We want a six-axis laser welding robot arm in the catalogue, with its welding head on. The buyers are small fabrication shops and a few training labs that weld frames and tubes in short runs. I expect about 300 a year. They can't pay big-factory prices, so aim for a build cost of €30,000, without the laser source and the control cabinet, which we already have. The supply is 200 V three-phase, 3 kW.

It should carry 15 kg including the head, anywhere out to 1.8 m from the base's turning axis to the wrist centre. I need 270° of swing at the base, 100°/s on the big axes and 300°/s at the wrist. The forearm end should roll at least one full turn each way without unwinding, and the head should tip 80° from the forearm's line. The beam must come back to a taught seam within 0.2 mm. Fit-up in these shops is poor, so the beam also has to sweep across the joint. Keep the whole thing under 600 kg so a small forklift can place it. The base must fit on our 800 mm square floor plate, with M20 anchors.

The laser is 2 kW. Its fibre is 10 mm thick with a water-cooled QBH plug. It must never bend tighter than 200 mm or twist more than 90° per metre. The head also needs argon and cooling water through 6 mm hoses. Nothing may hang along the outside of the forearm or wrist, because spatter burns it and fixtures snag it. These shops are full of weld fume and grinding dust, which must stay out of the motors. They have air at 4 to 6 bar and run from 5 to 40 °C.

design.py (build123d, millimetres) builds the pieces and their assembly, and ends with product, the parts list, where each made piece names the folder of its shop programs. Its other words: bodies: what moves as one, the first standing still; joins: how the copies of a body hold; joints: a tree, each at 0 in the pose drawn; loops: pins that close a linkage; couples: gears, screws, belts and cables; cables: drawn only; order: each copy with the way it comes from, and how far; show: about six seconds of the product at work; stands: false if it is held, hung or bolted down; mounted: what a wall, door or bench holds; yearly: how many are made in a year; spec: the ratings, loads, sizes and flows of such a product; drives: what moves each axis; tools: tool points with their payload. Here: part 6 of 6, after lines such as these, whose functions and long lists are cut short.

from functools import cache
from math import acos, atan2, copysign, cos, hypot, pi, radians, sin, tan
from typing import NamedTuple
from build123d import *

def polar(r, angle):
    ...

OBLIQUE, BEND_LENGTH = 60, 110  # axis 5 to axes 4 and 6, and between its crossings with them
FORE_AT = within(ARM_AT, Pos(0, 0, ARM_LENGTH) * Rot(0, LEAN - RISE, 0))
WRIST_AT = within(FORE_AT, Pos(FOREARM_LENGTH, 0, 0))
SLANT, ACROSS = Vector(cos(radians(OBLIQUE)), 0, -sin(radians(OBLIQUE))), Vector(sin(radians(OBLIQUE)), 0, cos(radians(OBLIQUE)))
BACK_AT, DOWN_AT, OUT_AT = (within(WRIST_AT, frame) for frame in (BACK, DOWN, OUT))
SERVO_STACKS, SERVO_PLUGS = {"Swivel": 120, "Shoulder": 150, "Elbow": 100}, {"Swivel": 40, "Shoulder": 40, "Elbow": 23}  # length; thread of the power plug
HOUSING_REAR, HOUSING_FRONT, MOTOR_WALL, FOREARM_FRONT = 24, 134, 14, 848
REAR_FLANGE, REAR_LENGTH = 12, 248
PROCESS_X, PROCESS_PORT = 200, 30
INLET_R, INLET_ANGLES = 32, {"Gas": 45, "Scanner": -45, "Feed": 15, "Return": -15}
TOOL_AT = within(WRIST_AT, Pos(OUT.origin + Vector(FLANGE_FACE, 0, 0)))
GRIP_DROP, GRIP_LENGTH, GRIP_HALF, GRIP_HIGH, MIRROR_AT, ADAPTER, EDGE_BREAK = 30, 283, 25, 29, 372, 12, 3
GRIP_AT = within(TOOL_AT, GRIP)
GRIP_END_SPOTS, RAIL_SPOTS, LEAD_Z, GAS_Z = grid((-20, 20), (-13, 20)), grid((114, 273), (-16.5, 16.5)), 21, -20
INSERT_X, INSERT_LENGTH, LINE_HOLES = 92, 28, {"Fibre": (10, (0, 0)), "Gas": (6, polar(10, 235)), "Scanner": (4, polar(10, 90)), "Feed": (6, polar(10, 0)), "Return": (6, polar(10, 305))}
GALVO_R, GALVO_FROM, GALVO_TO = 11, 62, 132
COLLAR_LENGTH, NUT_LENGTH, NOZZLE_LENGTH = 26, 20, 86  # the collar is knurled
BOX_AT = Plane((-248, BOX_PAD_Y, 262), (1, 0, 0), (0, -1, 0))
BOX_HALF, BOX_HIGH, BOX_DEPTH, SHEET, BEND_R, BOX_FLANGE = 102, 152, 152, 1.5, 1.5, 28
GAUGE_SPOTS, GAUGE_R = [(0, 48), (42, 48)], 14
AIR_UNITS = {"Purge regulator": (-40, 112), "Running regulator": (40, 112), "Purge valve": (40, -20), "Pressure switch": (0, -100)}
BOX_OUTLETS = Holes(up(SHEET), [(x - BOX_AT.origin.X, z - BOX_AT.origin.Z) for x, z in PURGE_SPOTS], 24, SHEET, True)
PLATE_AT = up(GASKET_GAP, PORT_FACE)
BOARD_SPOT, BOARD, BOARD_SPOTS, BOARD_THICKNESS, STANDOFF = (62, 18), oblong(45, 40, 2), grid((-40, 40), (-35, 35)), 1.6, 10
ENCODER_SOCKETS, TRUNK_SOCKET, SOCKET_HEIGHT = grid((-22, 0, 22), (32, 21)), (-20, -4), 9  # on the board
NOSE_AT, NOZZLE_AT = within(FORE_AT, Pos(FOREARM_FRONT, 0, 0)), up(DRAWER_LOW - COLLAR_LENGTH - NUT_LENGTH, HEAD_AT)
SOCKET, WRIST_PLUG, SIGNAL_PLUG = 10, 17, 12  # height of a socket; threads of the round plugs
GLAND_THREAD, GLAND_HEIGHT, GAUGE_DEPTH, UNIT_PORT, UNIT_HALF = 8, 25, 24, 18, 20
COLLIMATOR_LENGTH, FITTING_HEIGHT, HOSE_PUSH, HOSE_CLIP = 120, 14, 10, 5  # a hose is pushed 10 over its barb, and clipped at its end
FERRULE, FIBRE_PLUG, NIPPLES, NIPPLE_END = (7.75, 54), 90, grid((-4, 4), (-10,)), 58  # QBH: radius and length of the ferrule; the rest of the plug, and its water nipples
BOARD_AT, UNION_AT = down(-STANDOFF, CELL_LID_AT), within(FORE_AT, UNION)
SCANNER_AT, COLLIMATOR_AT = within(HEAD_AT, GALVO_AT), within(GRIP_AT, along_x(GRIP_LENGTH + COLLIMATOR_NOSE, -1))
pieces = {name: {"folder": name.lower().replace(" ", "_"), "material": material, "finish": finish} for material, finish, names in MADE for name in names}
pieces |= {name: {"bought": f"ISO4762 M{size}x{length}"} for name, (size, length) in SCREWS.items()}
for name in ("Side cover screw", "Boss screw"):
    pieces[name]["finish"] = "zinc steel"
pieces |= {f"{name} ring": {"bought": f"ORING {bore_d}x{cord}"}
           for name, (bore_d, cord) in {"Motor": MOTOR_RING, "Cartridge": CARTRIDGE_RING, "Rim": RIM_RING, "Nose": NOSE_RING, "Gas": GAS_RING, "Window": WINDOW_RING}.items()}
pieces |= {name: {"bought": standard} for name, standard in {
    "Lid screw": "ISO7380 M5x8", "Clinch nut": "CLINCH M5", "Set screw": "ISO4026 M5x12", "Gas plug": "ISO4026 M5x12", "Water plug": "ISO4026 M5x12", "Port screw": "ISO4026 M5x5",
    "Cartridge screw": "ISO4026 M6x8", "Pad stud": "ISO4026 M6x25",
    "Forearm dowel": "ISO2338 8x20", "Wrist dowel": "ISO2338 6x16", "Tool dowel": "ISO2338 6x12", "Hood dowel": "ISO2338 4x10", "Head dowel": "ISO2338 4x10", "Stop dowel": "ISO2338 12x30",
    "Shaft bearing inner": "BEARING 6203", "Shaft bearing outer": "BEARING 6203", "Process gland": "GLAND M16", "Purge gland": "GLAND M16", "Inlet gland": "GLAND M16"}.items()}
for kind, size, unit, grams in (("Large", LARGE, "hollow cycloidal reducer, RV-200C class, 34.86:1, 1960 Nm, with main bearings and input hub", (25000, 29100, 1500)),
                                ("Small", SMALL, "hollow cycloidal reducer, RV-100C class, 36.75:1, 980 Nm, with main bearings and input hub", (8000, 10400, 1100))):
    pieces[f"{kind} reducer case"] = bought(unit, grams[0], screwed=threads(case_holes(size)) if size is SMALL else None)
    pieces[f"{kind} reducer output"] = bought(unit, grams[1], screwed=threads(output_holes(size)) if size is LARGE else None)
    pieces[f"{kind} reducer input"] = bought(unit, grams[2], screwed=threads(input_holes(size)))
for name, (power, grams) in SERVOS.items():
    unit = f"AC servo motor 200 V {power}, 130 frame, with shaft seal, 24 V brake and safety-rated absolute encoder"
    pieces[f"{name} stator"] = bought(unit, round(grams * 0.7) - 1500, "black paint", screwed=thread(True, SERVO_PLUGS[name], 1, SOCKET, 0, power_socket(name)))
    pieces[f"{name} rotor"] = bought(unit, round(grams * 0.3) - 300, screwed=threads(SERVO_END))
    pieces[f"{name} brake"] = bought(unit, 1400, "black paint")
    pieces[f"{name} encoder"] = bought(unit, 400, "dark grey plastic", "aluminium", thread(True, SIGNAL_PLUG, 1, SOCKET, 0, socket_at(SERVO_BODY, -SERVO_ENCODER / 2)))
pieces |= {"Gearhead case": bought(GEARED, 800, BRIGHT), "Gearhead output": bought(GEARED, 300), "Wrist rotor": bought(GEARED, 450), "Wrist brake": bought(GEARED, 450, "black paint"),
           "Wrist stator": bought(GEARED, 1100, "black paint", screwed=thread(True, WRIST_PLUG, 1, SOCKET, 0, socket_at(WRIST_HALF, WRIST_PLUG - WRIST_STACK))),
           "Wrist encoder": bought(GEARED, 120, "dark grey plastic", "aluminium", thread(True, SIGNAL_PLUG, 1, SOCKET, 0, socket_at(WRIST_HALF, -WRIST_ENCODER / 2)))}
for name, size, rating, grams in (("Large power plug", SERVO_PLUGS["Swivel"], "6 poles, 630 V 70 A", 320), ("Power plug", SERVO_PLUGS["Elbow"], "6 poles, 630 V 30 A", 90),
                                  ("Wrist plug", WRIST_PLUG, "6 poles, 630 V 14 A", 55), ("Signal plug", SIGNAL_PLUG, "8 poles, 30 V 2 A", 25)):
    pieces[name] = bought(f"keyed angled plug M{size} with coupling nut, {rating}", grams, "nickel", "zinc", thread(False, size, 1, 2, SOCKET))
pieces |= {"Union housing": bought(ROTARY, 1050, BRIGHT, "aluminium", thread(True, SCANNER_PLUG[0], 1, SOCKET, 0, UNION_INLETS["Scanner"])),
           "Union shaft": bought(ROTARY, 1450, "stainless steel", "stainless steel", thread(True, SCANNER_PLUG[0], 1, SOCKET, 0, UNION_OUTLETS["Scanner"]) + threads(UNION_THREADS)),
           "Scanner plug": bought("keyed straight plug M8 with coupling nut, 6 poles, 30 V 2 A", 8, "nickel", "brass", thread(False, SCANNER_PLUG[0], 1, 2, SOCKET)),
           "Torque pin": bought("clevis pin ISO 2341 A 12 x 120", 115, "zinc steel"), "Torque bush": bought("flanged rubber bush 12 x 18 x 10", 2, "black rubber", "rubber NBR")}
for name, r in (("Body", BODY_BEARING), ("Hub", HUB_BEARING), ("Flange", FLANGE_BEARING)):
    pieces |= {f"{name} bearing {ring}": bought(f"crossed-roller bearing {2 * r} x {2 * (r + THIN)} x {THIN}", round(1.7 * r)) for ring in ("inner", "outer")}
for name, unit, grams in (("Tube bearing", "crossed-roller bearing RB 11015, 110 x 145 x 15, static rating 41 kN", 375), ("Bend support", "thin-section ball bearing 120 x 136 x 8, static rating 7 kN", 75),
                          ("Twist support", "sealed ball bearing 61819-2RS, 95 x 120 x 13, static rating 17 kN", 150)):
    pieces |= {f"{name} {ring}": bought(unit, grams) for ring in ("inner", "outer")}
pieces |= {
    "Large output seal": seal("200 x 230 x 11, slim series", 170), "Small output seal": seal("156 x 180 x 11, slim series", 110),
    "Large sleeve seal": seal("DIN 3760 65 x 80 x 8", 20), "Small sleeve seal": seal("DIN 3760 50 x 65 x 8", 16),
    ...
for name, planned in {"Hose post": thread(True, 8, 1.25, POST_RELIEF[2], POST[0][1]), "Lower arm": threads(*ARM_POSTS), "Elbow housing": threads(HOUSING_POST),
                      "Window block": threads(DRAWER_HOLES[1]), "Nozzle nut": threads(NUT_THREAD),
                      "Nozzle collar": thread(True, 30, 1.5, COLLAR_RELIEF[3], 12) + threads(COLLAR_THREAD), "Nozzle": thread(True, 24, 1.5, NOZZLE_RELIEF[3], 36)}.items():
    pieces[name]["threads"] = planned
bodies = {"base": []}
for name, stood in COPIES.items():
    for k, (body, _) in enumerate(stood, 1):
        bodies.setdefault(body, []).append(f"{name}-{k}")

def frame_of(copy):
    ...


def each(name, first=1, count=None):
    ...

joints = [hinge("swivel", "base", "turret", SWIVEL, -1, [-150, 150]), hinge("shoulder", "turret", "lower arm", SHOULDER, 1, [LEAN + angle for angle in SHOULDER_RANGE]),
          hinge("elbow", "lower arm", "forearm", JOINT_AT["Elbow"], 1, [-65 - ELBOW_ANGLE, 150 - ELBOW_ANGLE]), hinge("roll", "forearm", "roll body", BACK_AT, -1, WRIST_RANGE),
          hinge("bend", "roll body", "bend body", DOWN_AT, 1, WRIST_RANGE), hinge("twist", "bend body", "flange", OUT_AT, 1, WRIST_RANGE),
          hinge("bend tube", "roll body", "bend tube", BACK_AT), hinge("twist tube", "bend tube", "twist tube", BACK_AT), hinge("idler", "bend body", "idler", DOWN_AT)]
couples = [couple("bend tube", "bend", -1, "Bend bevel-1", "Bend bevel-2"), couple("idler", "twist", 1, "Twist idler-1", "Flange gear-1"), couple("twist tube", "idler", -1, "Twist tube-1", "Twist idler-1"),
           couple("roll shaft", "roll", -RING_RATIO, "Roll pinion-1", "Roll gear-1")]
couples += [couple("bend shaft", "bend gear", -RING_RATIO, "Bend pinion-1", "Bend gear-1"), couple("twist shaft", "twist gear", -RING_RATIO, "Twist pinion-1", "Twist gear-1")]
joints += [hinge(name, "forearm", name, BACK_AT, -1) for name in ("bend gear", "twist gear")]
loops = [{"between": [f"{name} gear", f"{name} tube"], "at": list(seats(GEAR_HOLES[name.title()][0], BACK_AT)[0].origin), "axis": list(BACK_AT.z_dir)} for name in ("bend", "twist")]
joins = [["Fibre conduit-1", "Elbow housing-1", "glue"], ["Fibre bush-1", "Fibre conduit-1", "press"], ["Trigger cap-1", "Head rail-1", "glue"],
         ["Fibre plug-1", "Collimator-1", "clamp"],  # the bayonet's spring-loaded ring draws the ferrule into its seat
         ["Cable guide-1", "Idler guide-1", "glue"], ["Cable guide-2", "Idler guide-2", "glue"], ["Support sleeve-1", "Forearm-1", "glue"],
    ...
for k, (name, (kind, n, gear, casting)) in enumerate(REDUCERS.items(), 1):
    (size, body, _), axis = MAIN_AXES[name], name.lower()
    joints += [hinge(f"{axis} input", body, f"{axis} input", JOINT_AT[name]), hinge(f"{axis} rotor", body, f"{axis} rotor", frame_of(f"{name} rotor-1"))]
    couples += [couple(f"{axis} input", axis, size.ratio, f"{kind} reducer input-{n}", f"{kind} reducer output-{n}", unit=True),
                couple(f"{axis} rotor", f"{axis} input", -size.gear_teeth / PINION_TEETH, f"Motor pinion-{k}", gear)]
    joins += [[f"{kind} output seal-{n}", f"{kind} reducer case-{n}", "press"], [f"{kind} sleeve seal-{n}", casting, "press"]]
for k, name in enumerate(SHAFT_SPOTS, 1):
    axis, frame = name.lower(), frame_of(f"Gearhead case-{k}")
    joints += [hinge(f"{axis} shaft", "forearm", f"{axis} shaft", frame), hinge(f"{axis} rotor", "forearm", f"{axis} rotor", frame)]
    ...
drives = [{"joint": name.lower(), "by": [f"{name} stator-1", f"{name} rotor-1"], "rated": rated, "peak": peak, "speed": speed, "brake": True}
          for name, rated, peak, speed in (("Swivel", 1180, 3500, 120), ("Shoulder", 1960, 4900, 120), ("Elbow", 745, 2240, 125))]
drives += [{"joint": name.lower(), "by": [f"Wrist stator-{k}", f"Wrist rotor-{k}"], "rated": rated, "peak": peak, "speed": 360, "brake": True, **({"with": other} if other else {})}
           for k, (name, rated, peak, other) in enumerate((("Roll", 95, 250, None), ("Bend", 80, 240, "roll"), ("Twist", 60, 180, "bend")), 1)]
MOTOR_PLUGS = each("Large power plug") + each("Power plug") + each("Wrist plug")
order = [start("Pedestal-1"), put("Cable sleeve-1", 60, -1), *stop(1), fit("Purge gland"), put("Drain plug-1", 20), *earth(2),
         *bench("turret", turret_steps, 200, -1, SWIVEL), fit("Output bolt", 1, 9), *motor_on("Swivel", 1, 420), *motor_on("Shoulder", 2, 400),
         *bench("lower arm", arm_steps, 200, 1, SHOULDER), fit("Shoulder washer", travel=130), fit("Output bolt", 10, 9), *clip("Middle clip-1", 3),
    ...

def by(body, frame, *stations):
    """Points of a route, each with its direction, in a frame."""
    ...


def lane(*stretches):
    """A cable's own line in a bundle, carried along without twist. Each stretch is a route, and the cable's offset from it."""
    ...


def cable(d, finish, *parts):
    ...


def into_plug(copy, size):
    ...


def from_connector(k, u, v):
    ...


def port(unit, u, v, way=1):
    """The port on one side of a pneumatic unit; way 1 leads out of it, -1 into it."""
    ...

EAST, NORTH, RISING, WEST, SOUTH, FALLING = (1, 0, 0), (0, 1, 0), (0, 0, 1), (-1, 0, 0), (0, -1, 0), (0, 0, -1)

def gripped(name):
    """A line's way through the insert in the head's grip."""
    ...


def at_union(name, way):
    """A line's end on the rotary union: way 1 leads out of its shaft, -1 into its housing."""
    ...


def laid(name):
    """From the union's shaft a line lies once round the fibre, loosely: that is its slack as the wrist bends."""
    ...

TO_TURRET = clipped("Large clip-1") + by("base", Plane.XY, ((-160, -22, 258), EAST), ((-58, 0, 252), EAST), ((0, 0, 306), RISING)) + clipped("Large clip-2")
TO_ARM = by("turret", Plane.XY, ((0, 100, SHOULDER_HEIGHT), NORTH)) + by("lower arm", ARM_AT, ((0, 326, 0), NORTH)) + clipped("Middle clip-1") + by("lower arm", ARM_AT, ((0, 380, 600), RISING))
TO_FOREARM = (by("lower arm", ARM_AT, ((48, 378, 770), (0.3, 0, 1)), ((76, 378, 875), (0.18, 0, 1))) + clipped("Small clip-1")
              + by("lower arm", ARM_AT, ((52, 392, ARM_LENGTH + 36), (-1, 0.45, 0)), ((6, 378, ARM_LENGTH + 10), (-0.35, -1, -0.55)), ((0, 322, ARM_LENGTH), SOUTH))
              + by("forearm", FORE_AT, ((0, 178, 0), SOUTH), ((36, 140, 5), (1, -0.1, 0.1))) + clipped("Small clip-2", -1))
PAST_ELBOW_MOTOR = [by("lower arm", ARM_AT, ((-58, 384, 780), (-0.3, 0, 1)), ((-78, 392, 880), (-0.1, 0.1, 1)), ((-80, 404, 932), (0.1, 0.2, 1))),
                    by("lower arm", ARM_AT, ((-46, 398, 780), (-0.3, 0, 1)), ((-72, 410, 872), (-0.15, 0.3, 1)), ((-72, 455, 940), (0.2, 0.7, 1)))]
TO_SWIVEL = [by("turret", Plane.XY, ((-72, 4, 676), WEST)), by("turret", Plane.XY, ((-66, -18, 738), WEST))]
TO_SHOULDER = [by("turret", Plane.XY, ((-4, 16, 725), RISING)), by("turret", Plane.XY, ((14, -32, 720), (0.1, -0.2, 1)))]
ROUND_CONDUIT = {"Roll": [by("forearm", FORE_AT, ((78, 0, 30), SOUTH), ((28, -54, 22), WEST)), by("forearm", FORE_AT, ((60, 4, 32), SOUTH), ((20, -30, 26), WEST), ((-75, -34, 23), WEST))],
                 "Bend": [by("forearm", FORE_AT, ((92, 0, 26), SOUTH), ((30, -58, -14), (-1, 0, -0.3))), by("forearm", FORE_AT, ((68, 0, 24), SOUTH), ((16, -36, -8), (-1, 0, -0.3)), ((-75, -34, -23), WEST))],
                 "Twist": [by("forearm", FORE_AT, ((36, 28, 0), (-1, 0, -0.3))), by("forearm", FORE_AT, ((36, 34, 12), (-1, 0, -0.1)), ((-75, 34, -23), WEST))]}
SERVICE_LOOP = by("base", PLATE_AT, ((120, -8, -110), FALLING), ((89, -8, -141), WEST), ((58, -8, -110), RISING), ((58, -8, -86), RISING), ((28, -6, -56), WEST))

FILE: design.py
# Diameter of the power lead; where it and the signal lead lie in the large, the middle and the small clips; and their last stretches
HARNESS = [(11, [(-8, 5)], [(3.3, 11.7)], TO_SWIVEL), (12, [(2.9, -8.4)], [(-9.4, -7.7)], TO_SHOULDER), (10, [(9.9, -0.6), (4.9, -3.3)], [(-2.5, 11.9), (0.5, 8.2)], PAST_ELBOW_MOTOR),
           (7.5, [(8.1, 7.7), (5.4, 4.7), (5.2, 0)], [(0.7, -0.4), (0.1, 2.1), (3.1, 5.4)], ROUND_CONDUIT["Roll"]),
           (7.5, [(0.9, 6.1), (-4.8, 5.3), (-2.6, 4.5)], [(-12, -2.1), (-8.2, 0.4), (-6.2, 0)], ROUND_CONDUIT["Bend"]),
           (7.5, [(-5.1, -3.4), (-5.3, -4.9), (-2.6, -4.5)], [(-5.2, -11), (-0.2, -8.2), (3.1, -5.4)], ROUND_CONDUIT["Twist"])]
# The fibre takes the wrist's bore from one wall to the other
THROUGH_WRIST = (by("forearm", FORE_AT, ((PROCESS_X + 100, 0, 0), EAST), ((FOREARM_FRONT - 50, 0, 0), EAST)) + by("roll body", WRIST_AT, ((-117, 0, 0), EAST))
                 + by("bend body", WRIST_AT, (SLANT * BEND_LENGTH / 2, (cos(radians(35)), 0, -sin(radians(35))))) + by("flange", OUT_AT, ((4.5, 0, 73), (-0.23, 0, 1))) + by("flange", GRIP_AT, ((64, 0, 0), EAST)))
INTO_BEND = by("roll body", WRIST_AT, ((-25, 0, -19), (1, 0, -0.42)))  # where the hoses close in on it
POWER, SIGNAL, AIR, WATER = "orange rubber", "green rubber", "blue plastic", "white plastic"

# Supply rails, all from the controller's cabinet, which holds the mains switch and fuses, the drives, the brake outputs and the dual-channel stop circuit that cuts them:
#   200 V three-phase, 3 kVA, base connector 1: one screened thin-wall lead from each drive to its motor. Rated and peak current: 11 and 33 A swivel (4 x 2.5 mm2), 19 and 45 A shoulder (4 x 4),
#     8 and 25 A elbow (4 x 1.5), 4 and 12 A wrist (4 x 1). Each plug and contact is rated for its motor's peak.
#   24 V, 4 A, base connector 1: a brake pair in each motor's lead, 0.9 A on the main axes and 0.35 A at the wrist.
#   Protective earth goes by one wire to the connector plate and by another to the pedestal, both left bare under the lug, and by the fourth core of each lead to the motor's frame and so to its link.
#   5 V, 0.9 A, base connector 2, by the trunk to the encoder board: through its fuse it feeds six absolute encoders (0.15 A each), and it passes their data pairs.
#     Its 3.6 V cell of 2.4 Ah keeps their turn counts (0.2 mA in all) through a diode and a resistor, and is changed on the back of the cell's lid; a supercapacitor keeps them for half an hour meanwhile.
#   24 V, 0.2 A, base connector 2: the purge valve, and the pressure switch, which lies in the stop circuit. Both leads share one gland, which has a two-hole insert.
#   +-15 V, 1.5 A, from the laser's own controller by a gland in the rear cover: the galvanometer, through the union's slip ring (supply, return, command pair and screen).
#     Shield gas and cooling water come the same way, through the union's three passages.
cables = []
for k, (d, power, signal, past) in enumerate(HARNESS):
    (u, v), trunk = ENCODER_SOCKETS[k], (TO_TURRET, TO_ARM, TO_FOREARM)
    cables += [cable(d, POWER, from_connector(0, 8 * (-1) ** k, 16 * (k // 2) - 22), lane(*zip(trunk, power)), past[0], into_plug(MOTOR_PLUGS[k], [*SERVO_PLUGS.values(), WRIST_PLUG][min(k, 3)])),
               cable(5.5, SIGNAL, by("base", BOARD_AT, ((u, v, BOARD_THICKNESS + SOCKET_HEIGHT), RISING)), lane((SERVICE_LOOP, (u / 4, 2.75 * (-1) ** k))), lane(*zip(trunk, signal)), past[1],
                     into_plug(f"Signal plug-{k + 1}", SIGNAL_PLUG))]
cables += [cable(9, SIGNAL, from_connector(1, 0, 10), by("base", PLATE_AT, ((-34, 28, -72), FALLING), ((6, 28, -112), EAST), ((46, 28, -72), RISING)),
                 by("base", BOARD_AT, ((*TRUNK_SOCKET, BOARD_THICKNESS + SOCKET_HEIGHT), FALLING))),
           cable(4, "yellow rubber", from_connector(0, 8, 48), by("base", PLATE_AT, ((-78, 26, -32), (0.3, -1, 0))), by("base", frame_of("Earth lug-1"), ((-22, 0, 2.9), EAST))),
           cable(4, "yellow rubber", from_connector(0, -8, 48), by("base", Plane.XY, ((-200, -80, 250), EAST), ((-70, -56, 272), (1, 0, 0.3))), by("base", frame_of("Earth lug-2"), ((-22, 0, 2.9), EAST)))]
for u, unit, top in ((2.2, "Purge valve", 72), (-2.2, "Pressure switch", 58)):
    (x, y), (hole_x, hole_y) = AIR_UNITS[unit], BOX_OUTLETS.spots[1]
    cables += [cable(4, "grey rubber", from_connector(1, 3 * u, -25), by("base", frame_of("Purge gland-2"), ((u, 0, -40), RISING)),
                     by("base", BOX_AT, ((hole_x + u, hole_y, 60), RISING), (((hole_x + x) / 2, (hole_y + y) / 2, top + 45), (x - hole_x, y - hole_y, 0)), ((x, y, top), FALLING)))]
# Purge air, 0.35 to 0.65 MPa: the first regulator gives 0.15 MPa, the second 10 kPa from that, and the valve passes the one or the other into the pedestal. The air flows through the three cable sleeves
# to the elbow housing. While the valve is energised it leaves there by the exhaust valve, five changes of about 100 litres in two minutes; then that shuts, and the switch watches for 5 kPa.
BOX_SIDE, TUBE_LEVEL = BOX_HALF - 16, SHEET + UNIT_PORT

cables += [cable(8, AIR, by("base", frame_of("Inlet gland-1"), ((0, 0, GLAND_HEIGHT), FALLING), ((0, 0, -30), FALLING)),
                 by("base", BOX_AT, ((0, -66, 46), WEST), ((-BOX_SIDE, 10, TUBE_LEVEL + 4), NORTH), ((-BOX_SIDE, 86, TUBE_LEVEL), NORTH)), port("Purge regulator", -1, 0, -1)),
           cable(8, AIR, port("Purge regulator", 1, 0), port("Running regulator", -1, 0, -1)), cable(8, AIR, port("Purge regulator", 0, -1), port("Purge valve", 0, 1, -1)),
           cable(8, AIR, port("Running regulator", 0, -1), by("base", BOX_AT, ((BOX_SIDE, 6, TUBE_LEVEL), SOUTH)), port("Purge valve", 1, 0, -1)),
           cable(8, AIR, port("Purge valve", -1, 0), by("base", BOX_AT, ((*BOX_OUTLETS.spots[0], -16), FALLING)), by("base", frame_of("Purge gland-1"), ((0, 0, -GLAND_THREAD), FALLING))),
           cable(4, AIR, port("Purge valve", 0, -1), port("Pressure switch", 1, 0, -1))]
for outlet, way, spot in ((port("Purge regulator", 0, 1), (((-40, 145, 33), RISING), ((-38, 140, 85), (0, -0.3, 1)), ((-22, 96, 104), (0.4, -1, 0))), GAUGE_SPOTS[0]),
                          (port("Running regulator", 1, 0), (((84, 88, 34), (0, -1, 0.5)),), GAUGE_SPOTS[1])):
    cables += [cable(4, AIR, outlet, by("base", BOX_AT, *way, ((*spot, BOX_DEPTH - GAUGE_DEPTH), RISING)))]
FIBRE_AT = frame_of("Fibre plug-1")
GAS_BARB, *BARBS = [by("flange", frame_of(copy), ((0, 0, FITTING_HEIGHT), FALLING), ((0, 0, FITTING_HEIGHT - HOSE_PUSH), FALLING)) for copy in ["Gas fitting-1", *each("Water fitting")]]
OFF_NIPPLE = by("flange", FIBRE_AT, ((*NIPPLES[0], NIPPLE_END - HOSE_PUSH), RISING), ((*NIPPLES[0], NIPPLE_END), RISING))
ONTO_NIPPLE = by("flange", FIBRE_AT, ((*NIPPLES[1], NIPPLE_END), FALLING), ((*NIPPLES[1], NIPPLE_END - HOSE_PUSH), FALLING))
cables += [cable(10, "yellow rubber", by("forearm", frame_of("Fibre bush-1"), ((0, 0, 5), FALLING)), THROUGH_WRIST, gripped("Fibre"), by("flange", FIBRE_AT, ((0, 0, FIBRE_PLUG), FALLING))),
           cable(6, WATER, OFF_NIPPLE, by("flange", GRIP_AT, ((134, -11, -13), FALLING), ((156, -6.5, -35), EAST)), BARBS[0])]
for gland, (name, finish, offset, end) in zip(each("Process gland"), (
        ("Gas", AIR, (-7, -4.4), by("flange", GRIP_AT, ((185, -2, GAS_Z), EAST)) + GAS_BARB),
        ("Scanner", "grey rubber", (0, 7.2), by("flange", GRIP_AT, ((160, 0, LEAD_Z), EAST), ((MIRROR_AT - 27, 0, LEAD_Z), EAST)) + by("flange", SCANNER_AT, ((4, 8, 42), RISING), ((2, 7.5, GALVO_FROM), RISING))),
        ("Feed", WATER, (8, 2), by("flange", GRIP_AT, ((138, 8.5, 6.5), (1, -0.2, 0.5))) + ONTO_NIPPLE),
        ("Return", WATER, (7, -4.3), by("flange", GRIP_AT, ((150, 8, -15), (1, 0, -0.4)), ((215, 6.5, -35), EAST)) + BARBS[1]))):
    d, inlet = LINE_HOLES[name][0], by("forearm", FORE_AT, ((PROCESS_X + 200, *polar(INLET_R, INLET_ANGLES[name])), EAST))
    cables += [cable(d, finish, by("forearm", frame_of(gland), ((0, 0, GLAND_HEIGHT), FALLING), ((0, 0, -20), FALLING), ((0, 0, HOUSING_REAR - REAR_LENGTH - HOUSING_FRONT - 12), FALLING)), inlet, at_union(name, -1)),
               cable(d, finish, at_union(name, 1), laid(name), lane((INTO_BEND + THROUGH_WRIST[3:], offset)), gripped(name), end)]

AXES = [drive["joint"] for drive in drives]
SEAM_PROGRAM = [((-25, 84, 36, -142, 93, 62), 1.3, False), ((-25, 96, 35, -142, 93, 62), 0.4, False), ((-9, 92, 27, -127, 95, 52), 0.7, True), ((9, 91, 27, -110, 95, 44), 0.7, True),
                ((25, 94, 34, -93, 92, 36), 0.7, True), ((38, 100, 49, -78, 88, 26), 0.7, True), ((38, 88, 50, -78, 88, 26), 0.4, False), ((0, 0, 0, 0, 0, 0), 1.3, False)]

product = {
    "name": "Six-axis laser welding robot",
    "yearly": 300,
    "pieces": pieces,
    "bodies": bodies,
    "joins": joins,
    "joints": joints,
    "couples": couples,
    "loops": loops,
    "drives": drives,
    "tools": [{"on": "Tool flange-1", "at": list(TOOL_AT.origin), "payload_kg": 15}],
    "cables": cables,
    "order": order,
    "stands": False,
    "mounted": ["Pedestal-1"],
    "show": [{"move": dict(zip(AXES, pose)), "seconds": seconds, "steady": welding} for pose, seconds, welding in SEAM_PROGRAM],
    "spec": {"grams": 507000, "volts": 200, "watts": 3000,
             "flows": [{"of": "argon", "bar": 0.2, "in": list(frame_of("Gas fitting-1").offset(FITTING_HEIGHT - 2).origin), "out": list(NOZZLE_AT.offset(25 - NOZZLE_LENGTH).origin), "bore": 2},
                       {"of": "water", "bar": 4, "in": list(frame_of("Water fitting-1").offset(FITTING_HEIGHT - 2).origin), "out": list(frame_of("Water fitting-2").offset(FITTING_HEIGHT - 2).origin), "bore": 2},
                       {"of": "air", "bar": 0.2, "in": list(frame_of("Purge gland-1").offset(-4).origin), "out": list(frame_of("Exhaust valve-1").offset(-4).origin), "bore": 6}]},
}
